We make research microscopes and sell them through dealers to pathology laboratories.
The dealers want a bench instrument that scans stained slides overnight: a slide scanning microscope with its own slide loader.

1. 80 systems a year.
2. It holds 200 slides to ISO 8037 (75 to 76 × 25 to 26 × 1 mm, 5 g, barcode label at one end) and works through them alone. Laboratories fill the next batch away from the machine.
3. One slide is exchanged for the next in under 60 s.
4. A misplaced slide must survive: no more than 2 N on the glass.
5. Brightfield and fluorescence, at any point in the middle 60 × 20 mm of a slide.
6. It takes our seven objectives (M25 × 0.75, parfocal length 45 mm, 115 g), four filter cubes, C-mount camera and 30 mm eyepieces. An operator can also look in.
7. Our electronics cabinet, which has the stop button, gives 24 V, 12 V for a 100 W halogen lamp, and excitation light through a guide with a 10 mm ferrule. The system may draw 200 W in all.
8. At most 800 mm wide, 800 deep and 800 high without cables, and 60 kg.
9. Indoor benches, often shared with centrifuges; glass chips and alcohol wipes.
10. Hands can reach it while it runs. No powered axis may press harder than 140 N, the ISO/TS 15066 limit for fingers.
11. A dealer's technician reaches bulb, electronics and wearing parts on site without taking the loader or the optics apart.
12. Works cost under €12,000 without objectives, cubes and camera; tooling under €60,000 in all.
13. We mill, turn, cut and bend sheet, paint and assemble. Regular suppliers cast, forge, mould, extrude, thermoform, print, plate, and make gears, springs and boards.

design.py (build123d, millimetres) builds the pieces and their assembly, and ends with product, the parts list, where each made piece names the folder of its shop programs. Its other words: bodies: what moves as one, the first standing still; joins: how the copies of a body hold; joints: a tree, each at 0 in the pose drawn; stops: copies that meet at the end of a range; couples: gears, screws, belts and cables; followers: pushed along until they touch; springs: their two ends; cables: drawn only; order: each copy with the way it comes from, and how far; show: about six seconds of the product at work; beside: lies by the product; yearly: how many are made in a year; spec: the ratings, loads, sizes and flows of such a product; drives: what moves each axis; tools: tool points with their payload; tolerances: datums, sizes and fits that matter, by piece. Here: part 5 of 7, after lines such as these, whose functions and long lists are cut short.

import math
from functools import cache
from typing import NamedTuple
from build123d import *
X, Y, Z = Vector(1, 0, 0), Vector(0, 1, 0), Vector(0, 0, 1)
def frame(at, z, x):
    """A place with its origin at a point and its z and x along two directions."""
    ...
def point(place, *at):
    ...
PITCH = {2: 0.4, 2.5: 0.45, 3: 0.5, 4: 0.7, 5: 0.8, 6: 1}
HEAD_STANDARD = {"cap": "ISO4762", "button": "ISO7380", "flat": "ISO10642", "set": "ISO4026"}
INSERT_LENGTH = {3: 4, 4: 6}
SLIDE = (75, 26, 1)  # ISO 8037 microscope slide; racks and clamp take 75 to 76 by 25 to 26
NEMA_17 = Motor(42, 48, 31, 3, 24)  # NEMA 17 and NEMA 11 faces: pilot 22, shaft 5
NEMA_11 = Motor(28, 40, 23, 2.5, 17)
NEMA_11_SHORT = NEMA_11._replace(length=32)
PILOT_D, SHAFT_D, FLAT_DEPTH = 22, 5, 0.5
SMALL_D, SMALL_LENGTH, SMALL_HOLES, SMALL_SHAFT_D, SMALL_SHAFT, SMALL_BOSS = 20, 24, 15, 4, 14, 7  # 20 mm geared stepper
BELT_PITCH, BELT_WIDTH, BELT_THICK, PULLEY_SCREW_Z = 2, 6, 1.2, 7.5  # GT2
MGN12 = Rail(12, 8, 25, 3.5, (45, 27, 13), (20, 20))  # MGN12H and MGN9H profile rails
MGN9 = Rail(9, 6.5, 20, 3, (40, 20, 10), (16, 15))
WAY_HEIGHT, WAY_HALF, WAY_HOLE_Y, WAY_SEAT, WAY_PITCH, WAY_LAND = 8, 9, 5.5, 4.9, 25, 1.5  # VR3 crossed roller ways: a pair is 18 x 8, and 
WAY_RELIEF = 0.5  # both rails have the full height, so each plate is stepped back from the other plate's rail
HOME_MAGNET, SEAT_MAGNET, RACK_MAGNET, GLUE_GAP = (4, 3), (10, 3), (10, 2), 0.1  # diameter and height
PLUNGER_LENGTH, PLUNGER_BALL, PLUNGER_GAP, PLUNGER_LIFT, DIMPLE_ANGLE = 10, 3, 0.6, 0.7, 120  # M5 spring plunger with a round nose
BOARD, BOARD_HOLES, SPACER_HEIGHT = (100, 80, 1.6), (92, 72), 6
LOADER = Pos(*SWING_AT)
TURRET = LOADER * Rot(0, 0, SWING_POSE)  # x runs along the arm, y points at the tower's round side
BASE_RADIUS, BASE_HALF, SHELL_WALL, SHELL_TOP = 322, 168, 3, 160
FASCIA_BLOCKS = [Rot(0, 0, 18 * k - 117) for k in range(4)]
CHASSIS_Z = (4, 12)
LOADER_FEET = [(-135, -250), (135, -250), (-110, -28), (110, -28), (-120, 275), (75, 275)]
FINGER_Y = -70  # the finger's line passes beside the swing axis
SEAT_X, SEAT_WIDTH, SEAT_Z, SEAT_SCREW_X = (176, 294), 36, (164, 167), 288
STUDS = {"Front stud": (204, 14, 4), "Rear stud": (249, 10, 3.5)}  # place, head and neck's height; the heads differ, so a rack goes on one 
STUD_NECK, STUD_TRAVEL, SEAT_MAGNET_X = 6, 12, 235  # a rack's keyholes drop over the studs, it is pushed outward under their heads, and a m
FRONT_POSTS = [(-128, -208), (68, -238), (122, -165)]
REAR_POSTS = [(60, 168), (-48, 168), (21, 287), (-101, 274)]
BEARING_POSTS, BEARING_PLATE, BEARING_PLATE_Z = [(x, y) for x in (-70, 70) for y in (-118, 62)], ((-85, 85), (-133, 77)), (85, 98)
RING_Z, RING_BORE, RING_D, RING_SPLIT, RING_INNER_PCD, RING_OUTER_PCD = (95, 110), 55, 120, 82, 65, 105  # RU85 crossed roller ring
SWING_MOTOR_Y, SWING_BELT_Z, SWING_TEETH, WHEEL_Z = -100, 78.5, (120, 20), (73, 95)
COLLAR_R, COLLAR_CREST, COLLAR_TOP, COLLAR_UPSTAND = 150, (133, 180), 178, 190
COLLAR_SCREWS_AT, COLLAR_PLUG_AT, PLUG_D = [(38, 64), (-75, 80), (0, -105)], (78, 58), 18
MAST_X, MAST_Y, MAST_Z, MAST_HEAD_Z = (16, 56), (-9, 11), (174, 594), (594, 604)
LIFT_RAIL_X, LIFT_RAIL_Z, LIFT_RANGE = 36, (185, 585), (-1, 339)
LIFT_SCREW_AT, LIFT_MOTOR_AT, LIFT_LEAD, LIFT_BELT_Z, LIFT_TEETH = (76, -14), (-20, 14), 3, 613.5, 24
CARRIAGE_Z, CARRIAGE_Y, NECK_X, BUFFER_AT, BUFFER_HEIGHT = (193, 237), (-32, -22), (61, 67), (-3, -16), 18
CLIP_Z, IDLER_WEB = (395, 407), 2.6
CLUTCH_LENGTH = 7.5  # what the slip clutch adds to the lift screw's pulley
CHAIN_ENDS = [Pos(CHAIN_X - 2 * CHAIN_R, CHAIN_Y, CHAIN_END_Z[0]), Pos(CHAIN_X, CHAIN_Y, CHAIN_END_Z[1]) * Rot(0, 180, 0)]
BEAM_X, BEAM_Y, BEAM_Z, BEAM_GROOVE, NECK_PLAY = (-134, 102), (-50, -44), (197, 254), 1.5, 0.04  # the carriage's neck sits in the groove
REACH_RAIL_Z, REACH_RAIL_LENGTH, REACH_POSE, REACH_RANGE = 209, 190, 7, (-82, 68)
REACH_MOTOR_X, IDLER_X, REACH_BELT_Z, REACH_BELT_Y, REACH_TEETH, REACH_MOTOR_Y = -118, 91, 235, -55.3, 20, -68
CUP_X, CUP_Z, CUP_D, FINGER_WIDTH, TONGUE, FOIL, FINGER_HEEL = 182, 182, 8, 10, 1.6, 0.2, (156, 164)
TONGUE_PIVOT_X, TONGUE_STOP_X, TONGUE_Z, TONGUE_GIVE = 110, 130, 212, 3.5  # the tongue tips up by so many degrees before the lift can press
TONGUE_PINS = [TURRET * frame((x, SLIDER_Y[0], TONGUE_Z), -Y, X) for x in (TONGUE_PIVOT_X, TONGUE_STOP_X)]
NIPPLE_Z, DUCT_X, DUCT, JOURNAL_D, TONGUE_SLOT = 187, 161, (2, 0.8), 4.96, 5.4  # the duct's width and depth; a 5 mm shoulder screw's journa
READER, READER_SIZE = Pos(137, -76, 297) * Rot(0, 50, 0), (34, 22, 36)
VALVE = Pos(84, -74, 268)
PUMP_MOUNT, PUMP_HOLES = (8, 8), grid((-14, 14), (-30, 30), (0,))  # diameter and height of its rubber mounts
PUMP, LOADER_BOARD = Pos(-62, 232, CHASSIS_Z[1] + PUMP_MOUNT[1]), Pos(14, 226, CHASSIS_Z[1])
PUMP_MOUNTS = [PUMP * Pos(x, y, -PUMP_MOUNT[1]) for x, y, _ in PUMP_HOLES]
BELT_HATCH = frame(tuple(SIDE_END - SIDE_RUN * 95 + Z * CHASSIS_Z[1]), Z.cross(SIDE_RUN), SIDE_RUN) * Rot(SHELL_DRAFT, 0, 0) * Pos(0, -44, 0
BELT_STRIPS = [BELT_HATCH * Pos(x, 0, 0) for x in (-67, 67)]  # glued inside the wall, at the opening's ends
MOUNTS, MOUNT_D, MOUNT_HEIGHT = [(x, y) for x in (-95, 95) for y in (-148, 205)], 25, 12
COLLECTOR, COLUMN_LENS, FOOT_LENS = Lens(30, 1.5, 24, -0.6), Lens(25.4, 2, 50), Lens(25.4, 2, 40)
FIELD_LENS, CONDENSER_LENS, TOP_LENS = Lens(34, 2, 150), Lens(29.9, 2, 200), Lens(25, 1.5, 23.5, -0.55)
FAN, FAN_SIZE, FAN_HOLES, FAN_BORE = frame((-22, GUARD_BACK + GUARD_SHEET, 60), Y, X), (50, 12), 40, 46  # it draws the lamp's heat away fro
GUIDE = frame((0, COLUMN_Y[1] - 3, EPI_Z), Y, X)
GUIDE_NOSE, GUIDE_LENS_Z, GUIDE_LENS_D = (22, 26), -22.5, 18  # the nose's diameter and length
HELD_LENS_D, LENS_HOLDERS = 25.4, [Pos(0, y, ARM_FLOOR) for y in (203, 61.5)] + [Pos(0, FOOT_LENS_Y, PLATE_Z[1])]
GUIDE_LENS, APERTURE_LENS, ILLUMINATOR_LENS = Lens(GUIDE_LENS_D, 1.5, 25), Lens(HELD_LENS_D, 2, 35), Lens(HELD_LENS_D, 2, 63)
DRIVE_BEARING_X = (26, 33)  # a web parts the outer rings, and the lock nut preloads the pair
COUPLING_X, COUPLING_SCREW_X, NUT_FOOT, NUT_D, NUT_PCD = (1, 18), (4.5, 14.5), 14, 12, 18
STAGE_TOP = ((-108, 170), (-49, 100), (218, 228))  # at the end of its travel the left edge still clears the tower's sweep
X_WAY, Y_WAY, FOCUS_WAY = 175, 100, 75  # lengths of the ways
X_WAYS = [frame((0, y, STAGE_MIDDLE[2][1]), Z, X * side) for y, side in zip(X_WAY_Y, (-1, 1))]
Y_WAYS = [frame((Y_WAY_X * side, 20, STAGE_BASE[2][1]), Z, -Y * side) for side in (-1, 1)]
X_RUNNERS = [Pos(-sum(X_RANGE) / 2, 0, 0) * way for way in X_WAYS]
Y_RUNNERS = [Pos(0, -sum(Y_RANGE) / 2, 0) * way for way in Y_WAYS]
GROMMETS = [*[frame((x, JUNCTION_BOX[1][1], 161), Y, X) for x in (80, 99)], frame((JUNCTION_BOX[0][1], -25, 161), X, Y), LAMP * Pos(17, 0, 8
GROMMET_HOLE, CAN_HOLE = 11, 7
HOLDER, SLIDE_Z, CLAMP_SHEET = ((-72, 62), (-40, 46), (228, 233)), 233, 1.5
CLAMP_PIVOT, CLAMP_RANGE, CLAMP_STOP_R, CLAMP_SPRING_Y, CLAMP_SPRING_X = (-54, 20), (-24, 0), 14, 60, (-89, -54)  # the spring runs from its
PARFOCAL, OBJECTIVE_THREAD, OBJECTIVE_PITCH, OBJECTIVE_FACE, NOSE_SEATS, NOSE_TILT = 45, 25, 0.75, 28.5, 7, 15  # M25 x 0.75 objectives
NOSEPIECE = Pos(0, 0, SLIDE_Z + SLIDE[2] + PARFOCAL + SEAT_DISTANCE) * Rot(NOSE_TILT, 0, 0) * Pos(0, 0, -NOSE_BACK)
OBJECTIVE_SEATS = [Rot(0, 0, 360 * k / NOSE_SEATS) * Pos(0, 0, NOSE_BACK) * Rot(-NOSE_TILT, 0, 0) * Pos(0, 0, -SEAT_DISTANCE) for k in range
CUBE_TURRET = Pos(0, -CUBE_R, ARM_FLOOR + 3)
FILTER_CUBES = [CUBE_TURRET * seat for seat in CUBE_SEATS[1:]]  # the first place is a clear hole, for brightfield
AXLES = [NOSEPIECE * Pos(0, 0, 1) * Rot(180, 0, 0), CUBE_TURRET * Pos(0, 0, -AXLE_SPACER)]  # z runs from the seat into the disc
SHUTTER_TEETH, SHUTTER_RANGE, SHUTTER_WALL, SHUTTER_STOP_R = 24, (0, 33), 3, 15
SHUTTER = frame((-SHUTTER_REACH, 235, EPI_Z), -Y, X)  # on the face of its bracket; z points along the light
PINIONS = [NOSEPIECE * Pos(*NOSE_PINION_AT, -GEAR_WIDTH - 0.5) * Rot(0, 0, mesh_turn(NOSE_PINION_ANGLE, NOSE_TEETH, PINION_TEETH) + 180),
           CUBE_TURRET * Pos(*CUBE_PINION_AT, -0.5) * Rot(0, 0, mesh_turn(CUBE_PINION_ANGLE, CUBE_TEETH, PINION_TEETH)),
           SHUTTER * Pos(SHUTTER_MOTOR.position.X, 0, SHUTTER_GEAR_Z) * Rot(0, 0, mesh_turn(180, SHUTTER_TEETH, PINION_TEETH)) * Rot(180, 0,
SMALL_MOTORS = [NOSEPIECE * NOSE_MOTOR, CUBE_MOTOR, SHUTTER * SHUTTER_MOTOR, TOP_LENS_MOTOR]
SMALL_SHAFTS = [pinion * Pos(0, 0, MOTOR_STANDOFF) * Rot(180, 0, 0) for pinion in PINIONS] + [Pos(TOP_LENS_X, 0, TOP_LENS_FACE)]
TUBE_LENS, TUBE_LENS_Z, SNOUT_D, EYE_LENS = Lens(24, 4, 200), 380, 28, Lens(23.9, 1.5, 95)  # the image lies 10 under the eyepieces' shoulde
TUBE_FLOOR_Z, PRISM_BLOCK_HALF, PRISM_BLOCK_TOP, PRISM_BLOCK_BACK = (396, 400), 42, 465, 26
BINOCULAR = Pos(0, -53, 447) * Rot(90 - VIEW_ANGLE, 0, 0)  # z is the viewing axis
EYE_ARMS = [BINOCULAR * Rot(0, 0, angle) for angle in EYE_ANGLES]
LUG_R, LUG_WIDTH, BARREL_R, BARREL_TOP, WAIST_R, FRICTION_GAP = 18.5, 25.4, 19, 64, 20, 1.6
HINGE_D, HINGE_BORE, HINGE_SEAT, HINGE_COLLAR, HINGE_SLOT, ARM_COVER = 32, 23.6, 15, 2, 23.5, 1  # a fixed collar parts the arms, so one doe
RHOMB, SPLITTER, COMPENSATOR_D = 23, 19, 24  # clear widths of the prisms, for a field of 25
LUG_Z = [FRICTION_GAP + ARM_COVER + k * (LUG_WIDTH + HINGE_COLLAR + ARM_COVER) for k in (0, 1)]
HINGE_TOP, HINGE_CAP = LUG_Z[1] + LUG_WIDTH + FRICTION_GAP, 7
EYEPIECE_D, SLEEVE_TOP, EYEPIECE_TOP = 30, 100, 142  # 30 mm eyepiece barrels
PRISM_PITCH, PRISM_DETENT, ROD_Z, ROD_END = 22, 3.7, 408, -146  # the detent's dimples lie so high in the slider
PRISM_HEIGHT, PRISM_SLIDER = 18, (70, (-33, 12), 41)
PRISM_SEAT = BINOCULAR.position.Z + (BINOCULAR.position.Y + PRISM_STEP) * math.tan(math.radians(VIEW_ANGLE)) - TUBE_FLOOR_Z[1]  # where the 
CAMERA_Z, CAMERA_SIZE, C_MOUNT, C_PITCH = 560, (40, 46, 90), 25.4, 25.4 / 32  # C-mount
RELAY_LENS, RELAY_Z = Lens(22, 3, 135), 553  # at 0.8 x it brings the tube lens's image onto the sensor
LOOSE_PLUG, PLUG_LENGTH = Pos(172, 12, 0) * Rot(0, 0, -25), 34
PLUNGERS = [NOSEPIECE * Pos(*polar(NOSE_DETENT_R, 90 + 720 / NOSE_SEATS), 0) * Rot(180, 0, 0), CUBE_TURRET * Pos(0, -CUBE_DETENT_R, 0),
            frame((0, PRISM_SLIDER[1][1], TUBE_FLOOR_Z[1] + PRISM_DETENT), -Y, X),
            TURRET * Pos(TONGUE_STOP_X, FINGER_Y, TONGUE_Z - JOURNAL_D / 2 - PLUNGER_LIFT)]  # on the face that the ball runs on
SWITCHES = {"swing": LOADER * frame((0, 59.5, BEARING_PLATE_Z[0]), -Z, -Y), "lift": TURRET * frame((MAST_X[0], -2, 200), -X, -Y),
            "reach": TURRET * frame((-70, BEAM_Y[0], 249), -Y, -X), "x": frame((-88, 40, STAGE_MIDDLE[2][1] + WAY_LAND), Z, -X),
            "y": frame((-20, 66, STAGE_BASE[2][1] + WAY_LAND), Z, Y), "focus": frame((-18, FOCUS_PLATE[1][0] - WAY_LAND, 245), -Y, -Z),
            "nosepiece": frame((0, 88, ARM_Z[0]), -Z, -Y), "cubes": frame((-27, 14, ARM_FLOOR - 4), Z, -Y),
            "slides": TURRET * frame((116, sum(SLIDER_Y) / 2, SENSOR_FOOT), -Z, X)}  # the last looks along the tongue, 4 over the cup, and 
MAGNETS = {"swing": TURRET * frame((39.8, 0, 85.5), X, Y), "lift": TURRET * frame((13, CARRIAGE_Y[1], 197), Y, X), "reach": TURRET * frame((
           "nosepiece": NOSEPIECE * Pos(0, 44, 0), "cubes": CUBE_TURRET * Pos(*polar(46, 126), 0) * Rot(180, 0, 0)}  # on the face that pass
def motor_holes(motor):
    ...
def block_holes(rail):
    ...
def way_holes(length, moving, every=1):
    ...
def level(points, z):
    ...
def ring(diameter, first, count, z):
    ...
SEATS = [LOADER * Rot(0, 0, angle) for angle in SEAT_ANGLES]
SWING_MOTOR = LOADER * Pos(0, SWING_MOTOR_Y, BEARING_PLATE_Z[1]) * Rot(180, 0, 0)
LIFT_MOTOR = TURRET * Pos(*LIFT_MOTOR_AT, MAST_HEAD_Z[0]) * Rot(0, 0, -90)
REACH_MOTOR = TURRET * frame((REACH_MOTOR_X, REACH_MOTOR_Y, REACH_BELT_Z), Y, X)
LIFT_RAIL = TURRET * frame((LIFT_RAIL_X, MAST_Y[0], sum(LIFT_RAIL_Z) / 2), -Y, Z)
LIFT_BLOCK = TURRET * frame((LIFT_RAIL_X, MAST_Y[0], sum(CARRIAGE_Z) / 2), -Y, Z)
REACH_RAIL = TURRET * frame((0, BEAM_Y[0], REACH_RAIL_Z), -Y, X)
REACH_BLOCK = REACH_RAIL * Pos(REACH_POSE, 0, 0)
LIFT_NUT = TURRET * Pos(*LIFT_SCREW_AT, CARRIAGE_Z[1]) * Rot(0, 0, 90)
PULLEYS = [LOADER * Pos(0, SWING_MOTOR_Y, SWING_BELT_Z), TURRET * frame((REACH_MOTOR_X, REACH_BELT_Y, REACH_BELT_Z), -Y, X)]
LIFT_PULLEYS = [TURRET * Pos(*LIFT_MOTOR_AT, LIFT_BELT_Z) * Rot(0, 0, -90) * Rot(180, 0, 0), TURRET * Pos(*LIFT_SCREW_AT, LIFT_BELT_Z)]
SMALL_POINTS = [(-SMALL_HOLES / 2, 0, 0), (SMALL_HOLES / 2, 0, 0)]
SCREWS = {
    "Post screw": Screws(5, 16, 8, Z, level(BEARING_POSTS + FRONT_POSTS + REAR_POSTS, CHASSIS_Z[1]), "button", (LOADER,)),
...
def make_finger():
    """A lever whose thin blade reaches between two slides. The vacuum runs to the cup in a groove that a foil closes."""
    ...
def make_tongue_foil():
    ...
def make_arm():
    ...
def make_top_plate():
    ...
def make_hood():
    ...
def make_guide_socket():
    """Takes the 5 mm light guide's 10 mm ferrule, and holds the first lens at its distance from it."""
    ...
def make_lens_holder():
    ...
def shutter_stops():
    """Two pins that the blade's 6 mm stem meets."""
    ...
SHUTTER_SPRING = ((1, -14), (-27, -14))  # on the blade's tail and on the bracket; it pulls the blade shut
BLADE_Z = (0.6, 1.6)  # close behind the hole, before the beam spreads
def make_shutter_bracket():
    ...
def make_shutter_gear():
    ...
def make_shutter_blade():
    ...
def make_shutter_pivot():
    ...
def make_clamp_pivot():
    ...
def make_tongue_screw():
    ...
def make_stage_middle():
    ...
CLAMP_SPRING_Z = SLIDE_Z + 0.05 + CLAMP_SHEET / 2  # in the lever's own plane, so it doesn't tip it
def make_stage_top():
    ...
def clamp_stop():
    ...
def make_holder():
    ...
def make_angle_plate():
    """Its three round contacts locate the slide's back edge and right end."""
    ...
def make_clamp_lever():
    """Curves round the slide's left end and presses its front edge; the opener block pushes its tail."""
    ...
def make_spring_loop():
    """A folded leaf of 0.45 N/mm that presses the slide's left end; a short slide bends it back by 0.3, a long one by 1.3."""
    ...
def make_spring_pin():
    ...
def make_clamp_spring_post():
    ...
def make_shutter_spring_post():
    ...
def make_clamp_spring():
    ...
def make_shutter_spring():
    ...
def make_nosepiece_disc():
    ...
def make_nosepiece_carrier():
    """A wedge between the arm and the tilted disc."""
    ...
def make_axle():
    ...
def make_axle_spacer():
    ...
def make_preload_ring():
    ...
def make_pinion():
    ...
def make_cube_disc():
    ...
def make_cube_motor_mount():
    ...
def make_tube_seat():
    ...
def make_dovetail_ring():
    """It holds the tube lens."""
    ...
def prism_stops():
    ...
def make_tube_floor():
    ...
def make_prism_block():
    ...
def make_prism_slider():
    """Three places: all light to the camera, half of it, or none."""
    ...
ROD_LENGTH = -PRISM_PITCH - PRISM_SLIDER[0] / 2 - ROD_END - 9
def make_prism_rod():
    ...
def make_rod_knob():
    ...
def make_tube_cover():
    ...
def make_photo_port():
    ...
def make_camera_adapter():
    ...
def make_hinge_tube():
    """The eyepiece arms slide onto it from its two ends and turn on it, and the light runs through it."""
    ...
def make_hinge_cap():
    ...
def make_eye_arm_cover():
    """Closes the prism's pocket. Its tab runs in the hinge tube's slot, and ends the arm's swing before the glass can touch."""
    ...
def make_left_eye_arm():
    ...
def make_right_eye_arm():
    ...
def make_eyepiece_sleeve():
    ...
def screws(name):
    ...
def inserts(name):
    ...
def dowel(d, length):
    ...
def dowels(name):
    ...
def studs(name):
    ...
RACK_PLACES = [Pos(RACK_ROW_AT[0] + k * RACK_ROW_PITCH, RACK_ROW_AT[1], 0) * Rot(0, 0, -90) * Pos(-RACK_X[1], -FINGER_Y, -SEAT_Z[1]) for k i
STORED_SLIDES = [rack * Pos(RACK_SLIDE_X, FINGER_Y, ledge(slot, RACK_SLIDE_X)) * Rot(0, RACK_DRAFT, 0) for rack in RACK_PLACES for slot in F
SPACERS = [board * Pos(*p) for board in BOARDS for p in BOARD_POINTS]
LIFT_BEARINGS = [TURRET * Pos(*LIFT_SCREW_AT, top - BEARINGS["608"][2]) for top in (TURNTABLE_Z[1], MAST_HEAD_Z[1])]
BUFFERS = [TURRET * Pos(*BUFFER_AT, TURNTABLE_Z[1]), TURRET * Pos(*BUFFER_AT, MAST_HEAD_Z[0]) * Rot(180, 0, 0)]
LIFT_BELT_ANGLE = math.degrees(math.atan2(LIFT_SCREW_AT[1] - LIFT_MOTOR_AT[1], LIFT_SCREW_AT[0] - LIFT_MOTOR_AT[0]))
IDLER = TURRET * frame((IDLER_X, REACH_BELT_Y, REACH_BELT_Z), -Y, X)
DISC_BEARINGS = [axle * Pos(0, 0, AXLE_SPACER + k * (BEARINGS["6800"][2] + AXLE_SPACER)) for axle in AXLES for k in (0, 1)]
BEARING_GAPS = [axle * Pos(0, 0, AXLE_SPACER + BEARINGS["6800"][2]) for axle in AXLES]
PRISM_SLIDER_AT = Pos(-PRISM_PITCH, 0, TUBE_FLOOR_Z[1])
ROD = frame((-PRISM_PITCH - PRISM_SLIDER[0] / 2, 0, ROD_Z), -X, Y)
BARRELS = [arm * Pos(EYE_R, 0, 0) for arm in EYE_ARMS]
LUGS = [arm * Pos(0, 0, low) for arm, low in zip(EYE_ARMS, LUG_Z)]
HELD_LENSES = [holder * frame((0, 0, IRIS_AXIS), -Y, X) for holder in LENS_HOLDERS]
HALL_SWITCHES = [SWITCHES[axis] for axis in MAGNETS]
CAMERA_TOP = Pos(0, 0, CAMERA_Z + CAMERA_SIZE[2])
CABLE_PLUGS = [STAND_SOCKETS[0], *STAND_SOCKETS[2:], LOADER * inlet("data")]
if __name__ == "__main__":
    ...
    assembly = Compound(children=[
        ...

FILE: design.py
        *[place * make_grommet(GROMMET_HOLE, 2.5) for place in GROMMETS[:3]],  # Grommet
        GROMMETS[3] * make_grommet(GROMMET_HOLE, 6),  # Lamp grommet-1
        LOOSE_PLUG * make_loose_plug(),  # Joystick plug-1
        *[place * make_way(Y_WAY, False) for place in Y_WAYS],  # Y way
        *[place * make_way(Y_WAY, True) for place in Y_RUNNERS],  # Y runner
        *screws("Y way screw"),  # Y way screw
        *screws("Y runner screw"),  # Y runner screw
        *screws("Y gib screw"),  # Y gib screw
        Pos() * make_stage_middle(),  # Stage middle-1
        *[place * make_way(X_WAY, False) for place in X_WAYS],  # X way
        *[place * make_way(X_WAY, True) for place in X_RUNNERS],  # X runner
        *screws("X way screw"),  # X way screw
        *screws("X runner screw"),  # X runner screw
        *screws("X gib screw"),  # X gib screw
        Pos() * make_stage_top(),  # Stage top-1
        Pos() * make_holder(),  # Holder-1
        *screws("Holder screw"),  # Holder screw
        *screws("Levelling screw"),  # Levelling screw
        Pos() * make_angle_plate(),  # Angle plate-1
        *screws("Angle plate screw"),  # Angle plate screw
        Pos() * make_clamp_lever(),  # Clamp lever-1
        Pos() * make_spring_loop(),  # Spring loop-1
        Pos(*CLAMP_PIVOT, SLIDE_Z) * make_clamp_pivot(),  # Clamp pivot-1
        Pos(clamp_stop()) * Pos(0, 0, SLIDE_Z - 4.5) * dowel(2, 6),  # Clamp stop pin-1
        Pos(CLAMP_SPRING_X[0], CLAMP_SPRING_Y, STAGE_TOP[2][1]) * make_clamp_spring_post(),  # Clamp spring post-1
        frame((CLAMP_SPRING_X[0] + 1, CLAMP_SPRING_Y, CLAMP_SPRING_Z), X, Y) * make_clamp_spring(),  # Clamp spring-1
        Pos(0, 0, SLIDE_Z) * make_glass(SLIDE),  # Slide-1

        Pos() * make_arm(),  # Stand arm-1
        *screws("Arm screw"),  # Arm screw
        *dowels("Arm pin"),  # Arm pin
        NOSEPIECE * make_nosepiece_carrier(),  # Nosepiece carrier-1
        *screws("Carrier screw"),  # Carrier screw
        *dowels("Carrier pin"),  # Carrier pin
        NOSEPIECE * make_nosepiece_disc(),  # Nosepiece disc-1
        *[NOSEPIECE * seat * make_objective(PARFOCAL - 2) for seat in OBJECTIVE_SEATS],  # Objective
        CUBE_TURRET * make_cube_disc(),  # Cube disc-1
        *[place * make_cube() for place in FILTER_CUBES],  # Filter cube
        *screws("Cube screw"),  # Cube screw
        *[place * make_bearing_ring("6800", True) for place in DISC_BEARINGS],  # Disc bearing outer
        *[place * make_bearing_ring("6800", False) for place in DISC_BEARINGS],  # Disc bearing inner
        *[place * make_axle() for place in AXLES],  # Axle
        *[place * make_axle_spacer() for place in AXLES + BEARING_GAPS],  # Axle spacer
        *[place * make_preload_ring() for place in BEARING_GAPS],  # Preload ring
        *screws("Axle screw"),  # Axle screw
        *[place * Rot(180, 0, 0) * dowel(*HOME_MAGNET) for place in MAGNETS.values()],  # Home magnet
        *[place * make_plunger() for place in PLUNGERS],  # Detent plunger
        *[place * make_plunger_ball() for place in PLUNGERS],  # Detent ball
        *[place * make_small_motor() for place in SMALL_MOTORS[:2]],  # Turret motor
        *[place * make_shaft(SMALL_SHAFT_D, SMALL_SHAFT, 6) for place in SMALL_SHAFTS[:2]],  # Turret motor output
        SMALL_MOTORS[2] * make_small_motor(),  # Shutter motor-1
        SMALL_SHAFTS[2] * make_shaft(SMALL_SHAFT_D, SMALL_SHAFT, 6),  # Shutter motor rotor-1
        SMALL_MOTORS[3] * make_small_motor(),  # Top lens motor-1
        SMALL_SHAFTS[3] * make_shaft(SMALL_SHAFT_D, SMALL_SHAFT, 6),  # Top lens motor output-1
        *screws("Small motor screw"),  # Small motor screw
        *[place * make_pinion() for place in PINIONS],  # Pinion
        *screws("Pinion screw"),  # Pinion screw
        Pos() * make_cube_motor_mount(),  # Cube motor mount-1
        *screws("Cube motor mount screw"),  # Cube motor mount screw
        SHUTTER * make_shutter_bracket(),  # Shutter bracket-1
        *screws("Shutter bracket screw"),  # Shutter bracket screw
        SHUTTER * make_shutter_gear(),  # Shutter gear-1
        SHUTTER * make_shutter_blade(),  # Shutter blade-1
        SHUTTER * make_shutter_pivot(),  # Shutter pivot-1
        *[SHUTTER * Pos(*at, -SHUTTER_WALL) * dowel(2, 8) for at in shutter_stops()],  # Shutter stop pin
        SHUTTER * Pos(*SHUTTER_SPRING[0], BLADE_Z[0]) * make_spring_pin(),  # Shutter spring pin-1
        SHUTTER * Pos(*SHUTTER_SPRING[1], 0) * make_shutter_spring_post(),  # Shutter spring post-1
        SHUTTER * frame((SHUTTER_SPRING[1][0] + 1, SHUTTER_SPRING[1][1], BLADE_Z[1] + 3), X, Y) * make_shutter_spring(),  # Shutter spring-1
        GUIDE * make_guide_socket(),  # Light guide socket-1
        GUIDE * Pos(0, 0, GUIDE_LENS_Z) * Rot(180, 0, 0) * make_lens(GUIDE_LENS),  # Guide lens-1
        *[place * make_lens_holder() for place in LENS_HOLDERS],  # Lens holder
        *screws("Lens holder screw"),  # Lens holder screw
        HELD_LENSES[0] * make_lens(APERTURE_LENS),  # Aperture lens-1
        HELD_LENSES[1] * make_lens(ILLUMINATOR_LENS),  # Illuminator lens-1
        HELD_LENSES[2] * make_lens(FOOT_LENS),  # Foot lens-1
        *screws("Guide screw"),  # Guide screw
        GUIDE * make_tube(10, 0, (-3, 40)),  # Light guide ferrule-1
        *screws("Guide clamp screw"),  # Guide clamp screw
        Pos() * make_top_plate(),  # Top plate-1
        *screws("Top plate screw"),  # Top plate screw
        Pos() * make_hood(),  # Turret hood-1
        *screws("Hood screw"),  # Hood screw
        *[SWITCHES[axis] * make_switch() for axis in ("x", "y", "focus")],  # Home switch
        SWITCHES["slides"] * make_switch(),  # Slide sensor-1
        *[place * make_switch() for place in HALL_SWITCHES],  # Hall switch
        *screws("Switch screw"),  # Switch screw

        Pos() * make_tube_seat(),  # Tube seat-1
        *screws("Tube seat screw"),  # Tube seat screw
        *screws("Tube clamp screw"),  # Tube clamp screw
        Pos() * make_dovetail_ring(),  # Dovetail ring-1
        Pos(0, 0, TUBE_LENS_Z) * Rot(180, 0, 0) * make_lens(TUBE_LENS),  # Tube lens-1
        *screws("Dovetail screw"),  # Dovetail screw
        Pos() * make_tube_floor(),  # Tube floor-1
        *screws("Tube floor screw"),  # Tube floor screw
        Pos() * make_prism_block(),  # Prism block-1
        PRISM_SLIDER_AT * make_prism_slider(),  # Prism slider-1
        PRISM_SLIDER_AT * Pos(-PRISM_PITCH, 0, PRISM_SEAT) * make_prism("Glass block"),  # Glass block-1
        PRISM_SLIDER_AT * Pos(0, 0, PRISM_SEAT) * make_prism("Beam splitter"),  # Beam splitter-1
        PRISM_SLIDER_AT * Pos(PRISM_PITCH, 0, PRISM_SEAT) * make_prism("Viewing prism"),  # Viewing prism-1
        *[Pos(*at, TUBE_FLOOR_Z[0]) * dowel(4, 12) for at in prism_stops()],  # Prism stop pin
        ROD * make_prism_rod(),  # Prism rod-1
        ROD * Pos(0, 0, ROD_LENGTH) * make_rod_knob(),  # Rod knob-1
        frame((-76, 0, ROD_Z), -X, Y) * make_tube(7, 5.06, (0, 6)),  # Rod bush-1
        Pos() * make_tube_cover(),  # Tube cover-1
        *inserts("Tube cover screw"),  # Tube cover insert
        *screws("Tube cover screw"),  # Tube cover screw
        BINOCULAR * make_hinge_tube(),  # Hinge tube-1
        *screws("Hinge clamp screw"),  # Hinge clamp screw
        BINOCULAR * make_hinge_cap(),  # Hinge cap-1
        *screws("Hinge cap screw"),  # Hinge cap screw
        *[BINOCULAR * Pos(0, 0, z) * make_o_ring() for z in (FRICTION_GAP / 2, HINGE_TOP - FRICTION_GAP / 2)],  # Friction ring
        EYE_ARMS[0] * make_left_eye_arm(),  # Left eye arm-1
        EYE_ARMS[1] * make_right_eye_arm(),  # Right eye arm-1
        *[place * make_eye_prism() for place in LUGS],  # Eye prism
        *[place * make_eye_arm_cover() for place in LUGS],  # Eye arm cover
        BARRELS[0] * Pos(0, 0, LUG_Z[1]) * dowel(COMPENSATOR_D, RHOMB),  # Compensator-1
        *[place * Pos(0, 0, BARREL_TOP) * make_eyepiece_sleeve() for place in BARRELS],  # Eyepiece sleeve
        *[place * Pos(0, 0, SLEEVE_TOP) * make_eyepiece() for place in BARRELS],  # Eyepiece
        *[place * Pos(0, 0, EYEPIECE_TOP - 8) * make_lens(EYE_LENS) for place in BARRELS],  # Eye lens
        Pos() * make_photo_port(),  # Photo port-1
        *screws("Port screw"),  # Port screw
        *screws("Port clamp screw"),  # Port clamp screw
        Pos() * make_camera_adapter(),  # Camera adapter-1
        Pos(0, 0, RELAY_Z) * Rot(180, 0, 0) * make_lens(RELAY_LENS),  # Relay lens-1
        Pos(0, 0, CAMERA_Z) * make_camera(),  # Camera-1
        CAMERA_TOP * Pos(-9, 0, 0) * make_data_plug(),  # Camera data plug-1
        CAMERA_TOP * Pos(11, -8, 0) * make_power_plug(),  # Camera power plug-1
        CAMERA_TOP * Pos(11, -8, 0) * make_plug_boot(),  # Plug boot-1

        LOADER * make_chassis(),  # Chassis-1
        *[LOADER * Pos(x, y, CHASSIS_Z[0]) * make_tube(20, 0, (-4, 0)) for x, y in LOADER_FEET],  # Loader foot
        Pos() * make_tie_bar(),  # Tie bar-1
        *screws("Tie screw"),  # Tie screw
        *screws("Plate screw"),  # Plate screw
        *[LOADER * Pos(x, y, CHASSIS_Z[1]) * make_bearing_post() for x, y in BEARING_POSTS],  # Bearing post
        *[LOADER * Pos(x, y, CHASSIS_Z[1]) * make_deck_post() for x, y in FRONT_POSTS + REAR_POSTS],  # Deck post
        *screws("Post screw"),  # Post screw
        LOADER * PUMP * make_pump(),  # Vacuum pump-1
        *[LOADER * place * make_stud_part(*PUMP_MOUNT, 3, 6, 5) for place in PUMP_MOUNTS],  # Pump mount
        *screws("Pump screw"),  # Pump screw
        LOADER * make_bearing_plate(),  # Bearing plate-1
        *screws("Bearing plate screw"),  # Bearing plate screw
        LOADER * make_swing_ring(True),  # Swing bearing outer-1
        TURRET * make_swing_ring(False),  # Swing bearing inner-1
        *screws("Ring screw"),  # Ring screw
        TURRET * make_swing_wheel(),  # Swing pulley-1
        *screws("Swing wheel screw"),  # Swing wheel screw
        SWING_MOTOR * make_stepper(NEMA_17),  # Swing motor-1
        SWING_MOTOR * make_shaft(SHAFT_D, NEMA_17.shaft, 16),  # Swing motor rotor-1
        *screws("Swing motor screw"),  # Swing motor screw
        *[place * make_pulley(REACH_TEETH) for place in PULLEYS],  # Motor pulley
        LIFT_PULLEYS[0] * make_pulley(LIFT_TEETH),  # Lift pulley-1
        LIFT_PULLEYS[1] * make_pulley(LIFT_TEETH, CLUTCH_LENGTH),  # Lift clutch-1
        *screws("Pulley screw"),  # Pulley screw
        LOADER * Pos(0, 0, SWING_BELT_Z) * Rot(0, 0, -90) * make_belt(*SWING_TEETH, -SWING_MOTOR_Y),  # Swing belt-1
        LOADER * make_base_shell(),  # Base shell-1
        *[LOADER * place * make_belt_cover_strip() for place in BELT_STRIPS],  # Belt cover strip
        LOADER * BELT_HATCH * make_belt_cover(),  # Belt cover-1
        *screws("Belt cover screw"),  # Belt cover screw
        LOADER * make_fascia(),  # Fascia-1
        *[LOADER * place * make_fascia_block() for place in FASCIA_BLOCKS],  # Fascia block
        *screws("Fascia screw"),  # Fascia screw
        LOADER * inlet("jack") * make_panel_socket(8, 10, 13),  # Supply socket-1
        LOADER * inlet("jack") * Rot(180, 0, 0) * Pos(0, 0, SHELL_WALL) * make_lock_nut(8, 11, 3),  # Supply socket nut-1
        LOADER * inlet("data") * make_panel_socket(12, 16, 14),  # Bus socket-1
        LOADER * inlet("data") * Rot(180, 0, 0) * Pos(0, 0, SHELL_WALL) * make_lock_nut(12, 15, 3),  # Bus socket nut-1
        *[place * make_cable_plug() for place in CABLE_PLUGS],  # Cable plug
        LOADER * inlet("switch") * make_rocker(),  # Power switch-1
        LOADER * make_deck(),  # Deck-1
        *screws("Deck screw"),  # Deck screw
        LOADER * make_service_cover(),  # Service cover-1
        *screws("Service cover screw"),  # Service cover screw
        *[place * make_rack_seat() for place in SEATS],  # Rack seat
        *studs("Front stud"),  # Front stud
        *studs("Rear stud"),  # Rear stud
        *[place * Pos(SEAT_MAGNET_X, FINGER_Y, SEAT_Z[0]) * dowel(*SEAT_MAGNET) for place in SEATS],  # Seat magnet
        *screws("Seat screw"),  # Seat screw
        *screws("Seat nose screw"),  # Seat nose screw
        *[place * make_rack() for place in RACK_PLACES],  # Rack
        *[place * make_rack_back() for place in RACK_PLACES],  # Rack back
        *[place * Pos(SEAT_MAGNET_X, FINGER_Y, SEAT_Z[1]) * dowel(*RACK_MAGNET) for place in RACK_PLACES],  # Rack magnet
        *[place * make_glass(SLIDE) for place in STORED_SLIDES],  # Stored slide
        TURRET * make_spindle(),  # Spindle-1
        TURRET * make_turntable(),  # Turntable-1
        *screws("Spindle screw"),  # Spindle screw
        TURRET * make_collar(),  # Collar-1
        *screws("Collar screw"),  # Collar screw
        TURRET * Pos(*COLLAR_PLUG_AT, COLLAR_TOP) * make_plug(),  # Collar plug-1
        TURRET * make_mast(),  # Mast-1
        *screws("Mast screw"),  # Mast screw
        *dowels("Mast pin"),  # Mast pin
        TURRET * make_cable_clip(),  # Cable clip-1
        *screws("Cable clip screw"),  # Cable clip screw
        TURRET * make_chain_post(),  # Chain post-1
        *screws("Chain post screw"),  # Chain post screw
        *[TURRET * place * make_chain_end() for place in CHAIN_ENDS],  # Chain end
        *screws("Chain screw"),  # Chain screw
        TURRET * make_cable_duct(),  # Cable duct-1
        *screws("Cable duct screw"),  # Cable duct screw
        LIFT_RAIL * make_rail(MGN12, LIFT_RAIL_Z[1] - LIFT_RAIL_Z[0]),  # Lift rail-1
        LIFT_BLOCK * make_rail_block(MGN12),  # Lift block-1
        *screws("Lift rail screw"),  # Lift rail screw
        *[place * make_stud_part(10, BUFFER_HEIGHT, 4, 8) for place in BUFFERS],  # Lift buffer
        *[place * make_bearing_ring("608", True) for place in LIFT_BEARINGS],  # Lift bearing outer
        *[place * make_bearing_ring("608", False) for place in LIFT_BEARINGS],  # Lift bearing inner
        TURRET * Pos(*LIFT_SCREW_AT) * make_lift_screw(),  # Lift screw-1
        LIFT_NUT * make_lift_nut(),  # Lift nut-1
        *screws("Lift nut screw"),  # Lift nut screw
        TURRET * make_lift_carriage(),  # Lift carriage-1
        *screws("Carriage screw"),  # Carriage screw
        TURRET * make_mast_head(),  # Mast head-1
        *screws("Mast head screw"),  # Mast head screw
        TURRET * Pos(*LIFT_SCREW_AT, MAST_HEAD_Z[1]) * make_lock_nut(8, 12, 4),  # Lift lock nut-1
        LIFT_MOTOR * make_stepper(NEMA_17),  # Lift motor-1
        LIFT_MOTOR * make_shaft(SHAFT_D, NEMA_17.shaft, 16),  # Lift motor rotor-1
        *screws("Lift motor screw"),  # Lift motor screw
        TURRET * Pos(*LIFT_MOTOR_AT, LIFT_BELT_Z) * Rot(0, 0, LIFT_BELT_ANGLE) * make_belt(LIFT_TEETH, LIFT_TEETH, math.dist(LIFT_MOTOR_AT, LIFT_SCREW_AT)),  # Lift belt-1
        TURRET * make_beam(),  # Beam-1
        *screws("Beam screw"),  # Beam screw
        REACH_RAIL * make_rail(MGN9, REACH_RAIL_LENGTH),  # Reach rail-1
        REACH_BLOCK * make_rail_block(MGN9),  # Reach block-1
        *screws("Reach rail screw"),  # Reach rail screw
        *[place * Pos(0, 0, BEAM_Y[0] - BEAM_Y[1]) * dowel(4, 14) for place in reach_stops()],  # Reach stop pin
        REACH_MOTOR * make_reach_motor_mount(),  # Reach motor mount-1
        REACH_MOTOR * make_stepper(NEMA_11_SHORT),  # Reach motor-1
        REACH_MOTOR * make_shaft(SHAFT_D, NEMA_11.shaft, 16),  # Reach motor rotor-1
        *screws("Reach motor screw"),  # Reach motor screw
        TURRET * make_distributor(),  # Distributor-1
        *screws("Distributor screw"),  # Distributor screw
        IDLER * make_idler_stud(),  # Idler stud-1
        IDLER * make_idler_wheel(),  # Idler pulley-1
        TURRET * frame((IDLER_X, BEAM_Y[0] + IDLER_WEB, REACH_BELT_Z), Y, X) * make_nut(4, 7, 3.2),  # Idler nut-1
        PULLEYS[1] * make_belt(REACH_TEETH, REACH_TEETH, IDLER_X - REACH_MOTOR_X),  # Reach belt-1
        TURRET * make_belt_clamp(),  # Belt clamp-1
        TURRET * make_slider(),  # Slider-1
        *screws("Slider screw"),  # Slider screw
        *screws("Belt clamp screw"),  # Belt clamp screw
        TURRET * make_finger(),  # Pick-up tongue-1
        TURRET * make_tongue_foil(),  # Tongue foil-1

        TURRET * Pos(CUP_X, FINGER_Y, CUP_Z) * make_cup(),  # Suction cup-1
        TURRET * frame((FINGER_HEEL[0] + 4, FINGER_Y, NIPPLE_Z), -X, Y) * make_nipple(),  # Hose nipple-1
        *[place * make_tongue_screw() for place in TONGUE_PINS],  # Tongue screw
        TURRET * READER * make_reader(),  # Barcode reader-1
        TURRET * READER * make_reader_window(),  # Reader window-1
        *screws("Reader screw"),  # Reader screw
        TURRET * VALVE * make_valve(),  # Vacuum valve-1
        *screws("Valve screw"),  # Valve screw
        TURRET * make_tower_cover(),  # Tower cover-1
        *inserts("Tower foot screw"),  # Tower foot insert
        *screws("Tower foot screw"),  # Tower foot screw
        *screws("Tower head screw"),  # Tower head screw
        TURRET * make_tower_cap(),  # Tower cap-1
        *inserts("Tower cap screw"),  # Tower cap insert
        *screws("Tower cap screw"),  # Tower cap screw
    ])

# ---------------------------------------------------------------- product
COUNTS = {name: len(s.at) * len(s.on) for name, s in SCREWS.items()}
COUNTS.update({name.replace("screw", "insert"): COUNTS[name] for name in INSERTED})
COUNTS.update({name: count for count, names in {
    2: ("Handwheel encoder", "Encoder shaft", "Handwheel", "Nut bracket", "Stage motor", "Stage motor rotor", "Motor can", "Focus way", "Focus runner", "Y way", "Y runner", "X way", "X runner",
        "Axle", "Preload ring", "Can grommet", "Turret motor", "Turret motor output", "Shutter stop pin", "Eye arm cover", "Prism stop pin", "Friction ring",
        "Eye prism", "Eyepiece sleeve", "Eyepiece", "Eye lens", "Lift buffer", "Reach stop pin", "Tongue screw", "Chain end", "Belt cover strip", *DOWELS),
    3: ("Drive block", "Lamp spacer", "Grommet", "Lens holder"), 6: ("Loader foot", "Screw bearing outer"),
    4: ("Microscope foot", "Rack magnet", "Rubber mount", "Stand socket", "Stand socket nut", "Cable plug", "Bearing post", "Rack", "Rack back", "Pump mount", "Axle spacer", "Fascia block")}.items() for name in names})
COUNTS.update({"Objective": NOSE_SEATS, "Filter cube": len(FILTER_CUBES), "Stored slide": len(STORED_SLIDES), "Deck post": len(FRONT_POSTS + REAR_POSTS),
               "Board spacer": len(SPACERS), **{name: len(SEATS) for name in ("Rack seat", "Seat magnet", *STUDS)}})
SHARED = {"Screw bearing outer": 2, "Screw bearing inner": 2, "Disc bearing outer": 2, "Disc bearing inner": 2, "Board spacer": 4}


def copies(*names):
    """The copies of each name: "Pin" gives all, "Pin-2" that one, and "Pin/2" those at the second place where its pattern stands."""
    found = []
    for name in names:
        piece, _, place = name.partition("/")
        if place:
            each = len(SCREWS[piece].at) if piece in SCREWS else SHARED[piece]
            found += [f"{piece}-{each * (int(place) - 1) + k + 1}" for k in range(each)]
        else:
            found += [name] if name[-1].isdigit() else [f"{name}-{k + 1}" for k in range(COUNTS.get(name, 1))]
    return found


def xyz(vector):
    return [round(v, 4) for v in vector]


def female(d, start, end, pitch=None):
    return {"male": False, "d": d, "pitch": pitch or PITCH[d], "from": xyz(start), "to": xyz(end)}


def male(d, start, end, pitch=None):
    return {**female(d, start, end, pitch), "male": True}


def holes(d, points, depth, way=-Z):
    return [female(d, p, Vector(p) + way * depth) for p in points]


def made(material, finish, **more):
    return {"material": material, "finish": finish, **more}


def bought(name, finish=None, grams=None, threads=None, **more):
    return {"bought": name, **{key: value for key, value in (("finish", finish), ("grams", grams), ("threads", threads)) if value}, **more}


def unit(name, parts):
    return {piece: bought(name, *rest) for piece, rest in parts.items()}


def stepper_threads(motor):
    return holes(motor.screw, motor_holes(motor), 4.5)


def way_unit(axis, length, grams):
    return unit(f"crossed roller way VR3-{length}", {f"{axis} way": ("steel", grams), f"{axis} runner": ("steel", grams, holes(4, way_holes(length, True), WAY_SEAT))})


def glass(name):
    return bought(name, "clear", material="glass")


AL, SHEET_AL, CAST_AL, STAINLESS, NYLON, BRASS = "aluminium 6061-T6", "aluminium 5052-H32", "aluminium A356", "stainless steel 303", "PA12", "brass C360"
BLACK, WHITE, BARE, DARK = "#1c1c1e anodised aluminium", "#eeeeea paint", "aluminium", "#2b2b2e paint"
JOURNAL_THREAD = [male(4, (COUPLING_X[1] + 1, 0, 0), (DRIVE_BEARING_X[0], 0, 0), 0.5)]
PULLEY_THREAD = [female(3, (SHAFT_D / 2, 0, PULLEY_SCREW_Z), (7, 0, PULLEY_SCREW_Z))]
COUPLING_THREADS = [female(3, (x, r, 0), (x, 6.5, 0)) for x, r in zip(COUPLING_SCREW_X, (2.5, 2))]
SMALL_THREADS = holes(2.5, SMALL_POINTS, 3.6)
LIFT_THREAD_Z = MAST_HEAD_Z[1]

PIECES = {
    **{name: made(AL, BLACK) for name in (
        "Sub-plate", "Base plate", "Rest", "Mirror mount", "Field ring", "Lamp house", "Lamp cap", "Opener post", "Drive block", "Motor adapter", "Motor can", "Nut bracket", "Nut arm",
        "X drive housing", "Y drive housing", "Focus plate", "Focus carriage", "Stage bracket", "Top lens arm", "Stage base", "Stage middle", "Stage top", "Holder", "Nosepiece carrier",
        "Cube disc", "Cube motor mount", "Shutter bracket", "Light guide socket", "Prism slider", "Eyepiece sleeve", "Chassis", "Beam", "Reach motor mount", "Slider", "Lift carriage",
        "Rod knob", "Lens holder", "Tie bar")},
    **{name: made(AL, BARE) for name in ("Bearing post", "Deck post", "Bearing plate", "Spindle", "Turntable", "Mast", "Mast head", "Chain post", "Fascia block", "Belt cover strip")},
    **{name: made(AL, WHITE) for name in ("Tube seat", "Tube floor", "Prism block", "Photo port", "Hinge tube", "Hinge cap", "Left eye arm", "Right eye arm")},
    **{name: made(CAST_AL, WHITE) for name in ("Foot", "Column", "Stand arm")},
    **{name: made(NYLON, WHITE) for name in ("Nose", "Tube cover", "Collar")},
    **{name: made(NYLON, DARK) for name in ("Bezel", "Turret hood", "Junction box", "Tower cap")},
    **{name: made("PC-ABS V0", "#eeeeea plastic") for name in ("Base shell", "Fascia")},
    "Rack": made("ABS", "black plastic"), "Rack back": made("ABS", "black plastic"),
    **{name: made(STAINLESS, "stainless steel") for name in ("Axle", "Axle spacer", "Preload ring", "Prism rod", "Camera adapter")},
    **{name: made("stainless steel 304", "blackened steel") for name in ("Angle plate", "Clamp lever")},
    "Eye arm cover": made("stainless steel 304", "stainless steel"), "Tongue foil": made("stainless spring steel 301", "stainless steel"),
    **{name: made("acetal (POM)", "black plastic") for name in ("Handwheel", "Opener block")},
    **{name: made(BRASS, "brass") for name in ("Pinion", "Shutter gear", "Dovetail ring")},
    **{name: made("spring steel", "steel") for name in ("Clamp spring", "Shutter spring")},
    "Top plate": made(AL, "#55565a paint"), "Rear cover": made(SHEET_AL, WHITE), "Screen frame": made(SHEET_AL, BARE), "Tower cover": made(SHEET_AL, "#242426 paint"),
    "Lamp guard": made(SHEET_AL, DARK), "Service cover": made(SHEET_AL, WHITE), "Belt cover": made(SHEET_AL, WHITE), "Cable duct": made(NYLON, "black plastic"),
    "Deck": made(AL, "#443a46 anodised aluminium"), "Rack seat": made(AL, "#645666 anodised aluminium"),
    "Pick-up tongue": made(AL, "#645666 anodised aluminium"), "Nosepiece disc": made(BRASS, "chrome"), "Shutter blade": made("brass C260", "brass"),
    "Spring loop": made("stainless spring steel 301", "blackened steel", flexible=True), "Motor board": made("FR4", "green"),
}
for piece, entry in PIECES.items():
    entry["folder"] = piece.lower().replace(" ", "_").replace("-", "_")
PIECES["Nosepiece disc"]["threads"] = [female(OBJECTIVE_THREAD, seat.position, point(seat, 0, 0, 8), OBJECTIVE_PITCH) for seat in OBJECTIVE_SEATS]
PIECES["Camera adapter"]["threads"] = [male(C_MOUNT, (0, 0, CAMERA_Z + 1.3), (0, 0, CAMERA_Z + 4.5), C_PITCH)]
PIECES["Prism rod"]["threads"] = [male(4, (0, 0, -1.2), (0, 0, -4)), male(3, (0, 0, ROD_LENGTH + 1.5), (0, 0, ROD_LENGTH + 5.5))]
PIECES["Rod knob"]["threads"] = holes(3, [(0, 0, 0)], 6.3, Z)
PIECES["Prism slider"]["threads"] = [female(4, (-PRISM_SLIDER[0] / 2, 0, ROD_Z - TUBE_FLOOR_Z[1]), (4 - PRISM_SLIDER[0] / 2, 0, ROD_Z - TUBE_FLOOR_Z[1]))]
PIECES["Holder"]["threads"] = holes(3, [(*CLAMP_PIVOT, SLIDE_Z)], 5)
PIECES["Pick-up tongue"]["threads"] = holes(5, [(TONGUE_STOP_X, FINGER_Y, TONGUE_Z - 14)], 10.2, Z)
PIECES["Stage top"]["threads"] = holes(3, [(CLAMP_SPRING_X[0], CLAMP_SPRING_Y, STAGE_TOP[2][1])], 10 - WAY_RELIEF)
PIECES["Shutter bracket"]["threads"] = holes(3, level([(0, 0), SHUTTER_SPRING[1]], 0), SHUTTER_WALL)
PIECES.update({name: bought(f"{HEAD_STANDARD[s.head]} M{s.d}x{s.length}" + " with thread lock" * (name in LOCKED), "blackened steel") for name, s in SCREWS.items()})
PIECES["Hinge cap screw"]["finish"] = "stainless steel"
PIECES.update({name: bought(f"ISO2338 {pins.d}x{DOWEL_LENGTH}") for name, pins in DOWELS.items()})
PIECES.update({name: bought(f"keyhole stud, head {head}, neck {STUD_NECK} x {neck}, M4, with thread lock", "blackened steel", threads=[male(4, (0, 0, 0), (0, 0, -6.5))]) for name, (_, head, neck) in STUDS.items()})
PIECES.update({name.replace("screw", "insert"): bought(f"INSERT M{SCREWS[name].d}x{INSERT_LENGTH[SCREWS[name].d]}") for name in INSERTED})
PIECES.update({
    "Microscope foot": bought("FOOT 20x4"), "Loader foot": bought("FOOT 20x4"), "Power switch": bought("round snap-in rocker switch for a 20 hole, 24 V 10 A", "black plastic", 5), "Idler nut": bought("ISO4032 M4"),
    **{name: bought("MAGNET {}x{}".format(*size)) for name, size in (("Home magnet", HOME_MAGNET), ("Seat magnet", SEAT_MAGNET), ("Rack magnet", RACK_MAGNET))},
    "Friction ring": bought(f"ORING {HINGE_D}x2"), "Reach stop pin": bought("ISO2338 4x14"), "Prism stop pin": bought("ISO2338 4x12"),
    "Clamp stop pin": bought("ISO2338 2x6"), "Shutter stop pin": bought("ISO2338 2x8"), "Top lens stop pin": bought("ISO2338 3x14"),
    "Shutter spring pin": bought("grooved pin 2 x 7 with round head", "steel"),
    **{f"{use} bearing {side}": bought(f"BEARING {size}") for use, size in (("Screw", 624), ("Disc", 6800), ("Lift", 608)) for side in ("inner", "outer")},
    "Rubber mount": bought("rubber-metal mount 25 x 12, M5 stud and socket", "black rubber", 18, [male(5, (0, 0, 0), (0, 0, -6)), female(5, (0, 0, MOUNT_HEIGHT), (0, 0, MOUNT_HEIGHT - 6))]),
    "Pump mount": bought("rubber-metal mount 8 x 8, M3 stud and socket", "black rubber", 1.5, [male(3, (0, 0, 0), (0, 0, -6)), female(3, (0, 0, PUMP_MOUNT[1]), (0, 0, PUMP_MOUNT[1] - 5))]),
    "Lift buffer": bought("polyurethane buffer 10 x 18, M4 stud", "black plastic", 4, [male(4, (0, 0, 0), (0, 0, -8))]),
    "Board spacer": bought("spacer M3 x 6, male and female", "brass", 1, [male(3, (0, 0, 0), (0, 0, -3)), female(3, (0, 0, SPACER_HEIGHT), (0, 0, SPACER_HEIGHT - 4.5))]),
    **{name: bought("panel socket M12, 17 poles, keyed", "steel", 14, [male(12, (0, 0, 0), (0, 0, -14), 1)]) for name in ("Stand socket", "Bus socket")},
    **{name: bought("panel nut M12 x 1", "steel", 1.8, [female(12, (0, 0, 0), (0, 0, 3), 1)]) for name in ("Stand socket nut", "Bus socket nut")},
    "Supply socket": bought("panel socket M8, 3 poles, keyed, 24 V 4 A", "steel", 5, [male(8, (0, 0, 0), (0, 0, -13), 1)]),
    "Supply socket nut": bought("panel nut M8 x 1", "steel", 1.2, [female(8, (0, 0, 0), (0, 0, 3), 1)]),
    "Bearing lock nut": bought("bearing lock nut M4 x 0.5, self-locking", "steel", 1, [female(4, (0, 0, 0), (0, 0, 4), 0.5)]),
    "Lift lock nut": bought("bearing lock nut M8 x 1, self-locking", "steel", 3, [female(8, (0, 0, 0), (0, 0, 4), 1)]),
    "Coupling": bought("flexible slip coupling 13 x 17, bores 5 and 4, slips at 0.018 N m", BARE, 5, COUPLING_THREADS),
    "Focus coupling": bought("flexible slip coupling 13 x 17, bores 5 and 4, wrap spring, slips at 0.025 N m lifting and 0.006 N m lowering", BARE, 5, COUPLING_THREADS),
    **unit("ball screw 6 x 1, 174 long, with preloaded flanged nut", {"X ball screw": ("steel", 36, JOURNAL_THREAD), "X ball nut": ("steel", 14)}),
    **unit("ball screw 6 x 1, 114 long, with preloaded flanged nut", {"Y ball screw": ("steel", 22, JOURNAL_THREAD), "Y ball nut": ("steel", 14)}),
    **unit("ball screw 6 x 1, 82 long, with flanged nut", {"Focus screw": ("steel", 16, JOURNAL_THREAD), "Focus nut": ("steel", 14)}),  # it runs back, so the stage's weight closes all play
    **unit("lead screw Tr12 x 3, self-locking, with bronze nut", {"Lift screw": ("steel", 310, [male(8, (0, 0, LIFT_THREAD_Z), (0, 0, LIFT_THREAD_Z + 5), 1)]), "Lift nut": ("brass", 55)}),
    **unit("stepper motor NEMA 11, 1.8 deg, 0.1 N m, 0.7 A", {"Stage motor": ("black paint", 138, stepper_threads(NEMA_11)), "Stage motor rotor": ("steel", 22)}),
    **unit("stepper motor NEMA 11 with planetary gearbox 5:1, 0.3 N m, 0.7 A", {"Focus motor": ("black paint", 238, stepper_threads(NEMA_11)), "Focus motor output": ("steel", 22)}),
    **unit("stepper motor NEMA 11, 1.8 deg, 0.07 N m, 0.7 A", {"Reach motor": ("black paint", 90, stepper_threads(NEMA_11)), "Reach motor rotor": ("steel", 22)}),
    **unit("stepper motor NEMA 17, 1.8 deg, 0.45 N m, 1.2 A", {"Swing motor": ("black paint", 335, stepper_threads(NEMA_17)), "Swing motor rotor": ("steel", 24)}),
    **unit("stepper motor NEMA 17, 1.8 deg, 0.45 N m, 2 A", {"Lift motor": ("black paint", 335, stepper_threads(NEMA_17)), "Lift motor rotor": ("steel", 24)}),
    **unit("geared stepper motor 20 mm, 6:1, 0.08 N m, 0.4 A", {"Turret motor": ("steel", 30, SMALL_THREADS), "Turret motor output": ("steel", 5)}),
    **unit("geared stepper motor 20 mm, 20:1, 0.08 N m, 0.25 A", {"Top lens motor": ("steel", 30, SMALL_THREADS), "Top lens motor output": ("steel", 5)}),
    **unit("stepper motor 20 mm, 0.018 N m, 0.4 A", {"Shutter motor": ("steel", 35, SMALL_THREADS), "Shutter motor rotor": ("steel", 8)}),
    **unit("motorised iris diaphragm 14 mm with geared stepper motor and home switch, 0.2 A", {"Diaphragm": ("black paint", 55), "Diaphragm ring": ("blackened steel", 10)}),
    **unit("optical encoder, 500 lines, 6 mm shaft", {"Handwheel encoder": ("black plastic", 30), "Encoder shaft": ("steel", 10)}),
    **unit("spring plunger M5 x 10 with round nose, 1.5 stroke, 3 N, greased, with thread lock", {"Detent plunger": ("steel", 1, [male(5, (0, 0, -PLUNGER_GAP), (0, 0, -PLUNGER_GAP - PLUNGER_LENGTH))]), "Detent ball": ("steel", 0.3)}),
    **unit("crossed roller bearing RU85, 55 x 120 x 15, sealed", {"Swing bearing outer": ("steel", 640), "Swing bearing inner": ("steel", 360, holes(5, ring(RING_INNER_PCD, 0, 8, RING_Z[1]), 15))}),
    **unit("profile rail MGN12H, 400 long, with block", {"Lift rail": ("steel", 260), "Lift block": ("steel", 54, holes(3, block_holes(MGN12), 4))}),
    **unit("profile rail MGN9H, 190 long, with block", {"Reach rail": ("steel", 72), "Reach block": ("steel", 26, holes(3, block_holes(MGN9), 4))}),
    **unit("idler pulley GT2 on ball bearings, M4 stud", {"Idler stud": ("steel", 3, [male(4, (0, 0, REACH_BELT_Y - BEAM_Y[0]), (0, 0, REACH_BELT_Y - BEAM_Y[0] - 6))]), "Idler pulley": (BARE, 3)}),
    **way_unit("X", X_WAY, 80), **way_unit("Y", Y_WAY, 46), **way_unit("Focus", FOCUS_WAY, 34),
    "Motor pulley": bought("pulley GT2, 20 teeth, bore 5", BARE, 5, PULLEY_THREAD), "Lift pulley": bought("pulley GT2, 24 teeth, bore 5", BARE, 6, PULLEY_THREAD),
    "Lift clutch": bought("pulley GT2, 24 teeth, bore 5, with wrap spring slip clutch, slips at 0.105 N m lifting and 0.03 N m lowering", BARE, 14,
                          [female(3, (SHAFT_D / 2, 0, PULLEY_SCREW_Z + CLUTCH_LENGTH), (7, 0, PULLEY_SCREW_Z + CLUTCH_LENGTH))]),
    "Chain end": bought("end link with strain relief of an energy chain 5 x 10, R28, 270 long", "black plastic", 9),
    "Swing pulley": bought("pulley GT2, 120 teeth, bored and drilled to order", BARE, 180),
    **{f"{use} belt": bought(f"toothed belt GT2, 2 mm pitch, 6 wide, {length} long", "black rubber", grams, material="rubber") for use, length, grams in (("Swing", 350, 3), ("Lift", 248, 2))},
    "Reach belt": bought("toothed belt GT2, 2 mm pitch, 6 wide, cut to 458", "black rubber", 4, material="rubber"),
    "Belt clamp": bought("belt clamp GT2", BARE, 4, holes(2.5, SCREWS["Belt clamp screw"].at, 6, Y)),
    "Home switch": bought("inductive home switch, flat, 24 V 10 mA", "dark grey plastic", 3), "Hall switch": bought("Hall home switch, flat, 24 V 10 mA", "dark grey plastic", 3),
    "Slide sensor": bought("laser reflex sensor for glass edges, flat, 24 V 20 mA", "dark grey plastic", 3),
    "Fan": bought("fan 12 V 1.5 W, 50 x 50, with finger guard", "black plastic", 25, holes(3, SCREWS["Fan screw"].at, FAN_SIZE[1], Z)),
    "Thermal cut-out": bought("thermal cut-out 150 deg C, 10 A, M4 stud", "steel", 5, [male(4, (0, 0, 0), (0, 0, -3.5))]),
    "Lens ring": bought("split internal spring ring 30, stainless", "stainless steel", 0.6, flexible=True),
    "Vacuum pump": bought("diaphragm vacuum pump 24 V 4 W, 0.6 bar", "black plastic", 160), "Vacuum valve": bought("solenoid valve 3/2 with vacuum switch, 24 V 1 W", "black plastic", 35),
    "Suction cup": bought("flat suction cup 8 mm", "black rubber", 0.1, material="silicone"), "Hose nipple": bought("barbed hose nipple 2 mm", "steel", 0.1),
    **unit("barcode reader 24 V 2 W", {"Barcode reader": ("black plastic", 45), "Reader window": ("#a82a44 plastic", 4)}),
    "Cable plug": bought("round plug M12, 17 poles, keyed, push-pull", "black plastic", 9), "Distributor": bought("cable distributor, 5 keyed ports", "black plastic", 6),
    "Terminal block": bought("terminal block, 16 poles, spring clamps", "light grey plastic", 9), "Grommet": bought("cable grommet with cord grip, for an 11 hole", "black rubber", material="silicone"),
    **{piece: bought(name, "stainless steel", threads=[male(3, (0, 0, -1), (0, 0, -length))]) for piece, name, length in (
        ("Clamp pivot", "slotted shoulder screw 5 x 1.65, M3, with thread lock", 4), ("Shutter pivot", "slotted shoulder screw 5 x 11.6, M3, with thread lock", 4), ("Clamp spring post", "spring anchor 5 x 9, M3", 3),
        ("Shutter spring post", "spring anchor 5 x 8, M3", 3), ("Tongue screw", "slotted shoulder screw 5 x 10.2, M3, with thread lock", 4))},
    "Collar plug": bought("blanking plug 14", "black plastic", 1),
    "Lamp grommet": bought("cable grommet with cord grip, for an 11 hole in a 6 wall", "black rubber", material="silicone"),
    "Can grommet": bought("cable grommet with cord grip, for a 7 hole", "black rubber", material="silicone"), "Cable clip": bought("cable clamp 18, screw-mounted", "black plastic", 2),
    "Lamp spacer": bought("ceramic spacer 3.2 x 6 x 4", "white plastic", 0.3), "Rod bush": bought("polymer plain bush 5 x 7 x 6", "light grey plastic", 0.2),
    "Light guide ferrule": bought("ferrule 10 of a 5 mm liquid light guide", "stainless steel", 12),
    "Touchscreen": bought("touchscreen 5.7 inch, 127 x 98.4 x 7.5, 24 V 3 W", "#2c3a52 plastic", 130),
    "Halogen lamp": bought("halogen lamp 12 V 100 W in ceramic socket, M6 stud", "clear", 20, [male(6, (0, 0, 78), (0, 0, 84))], material="glass"),
    "Mirror": bought("front-surface mirror 28 x 32", "chrome", material="glass"),
    **{piece: glass(f"{kind} {lens.d}, f {lens.focal}") for piece, kind, lens in (
        ("Collector lens", "heat-reflecting aspheric collector lens", COLLECTOR), ("Column lens", "plano-convex lens", COLUMN_LENS), ("Foot lens", "plano-convex lens", FOOT_LENS),
        ("Field lens", "plano-convex lens", FIELD_LENS), ("Top lens", "aspheric condenser lens", TOP_LENS), ("Guide lens", "collimating lens", GUIDE_LENS),
        ("Aperture lens", "plano-convex lens", APERTURE_LENS), ("Illuminator lens", "plano-convex lens", ILLUMINATOR_LENS), ("Tube lens", "achromatic tube lens", TUBE_LENS),
        ("Relay lens", "achromatic relay lens", RELAY_LENS))},
    "Viewing prism": glass("Littrow prism 30-60-90, 19 wide, mirrored on its slope"), "Beam splitter": glass("Littrow prism 30-60-90, 19 wide, half mirrored, with cemented wedge"),
    "Glass block": glass("plane glass block 19 x 21 x 18, which keeps the camera's focus"), "Compensator": glass("glass rod 24 x 23, which evens the two eyes' paths"),
    "Eye prism": glass("rhomb prism 23 x 23, offset 38; the first is half mirrored"),
    **unit("condenser 0.55, long working distance", {"Condenser": ("black paint", 190), "Condenser lens": ("clear", 5)}),
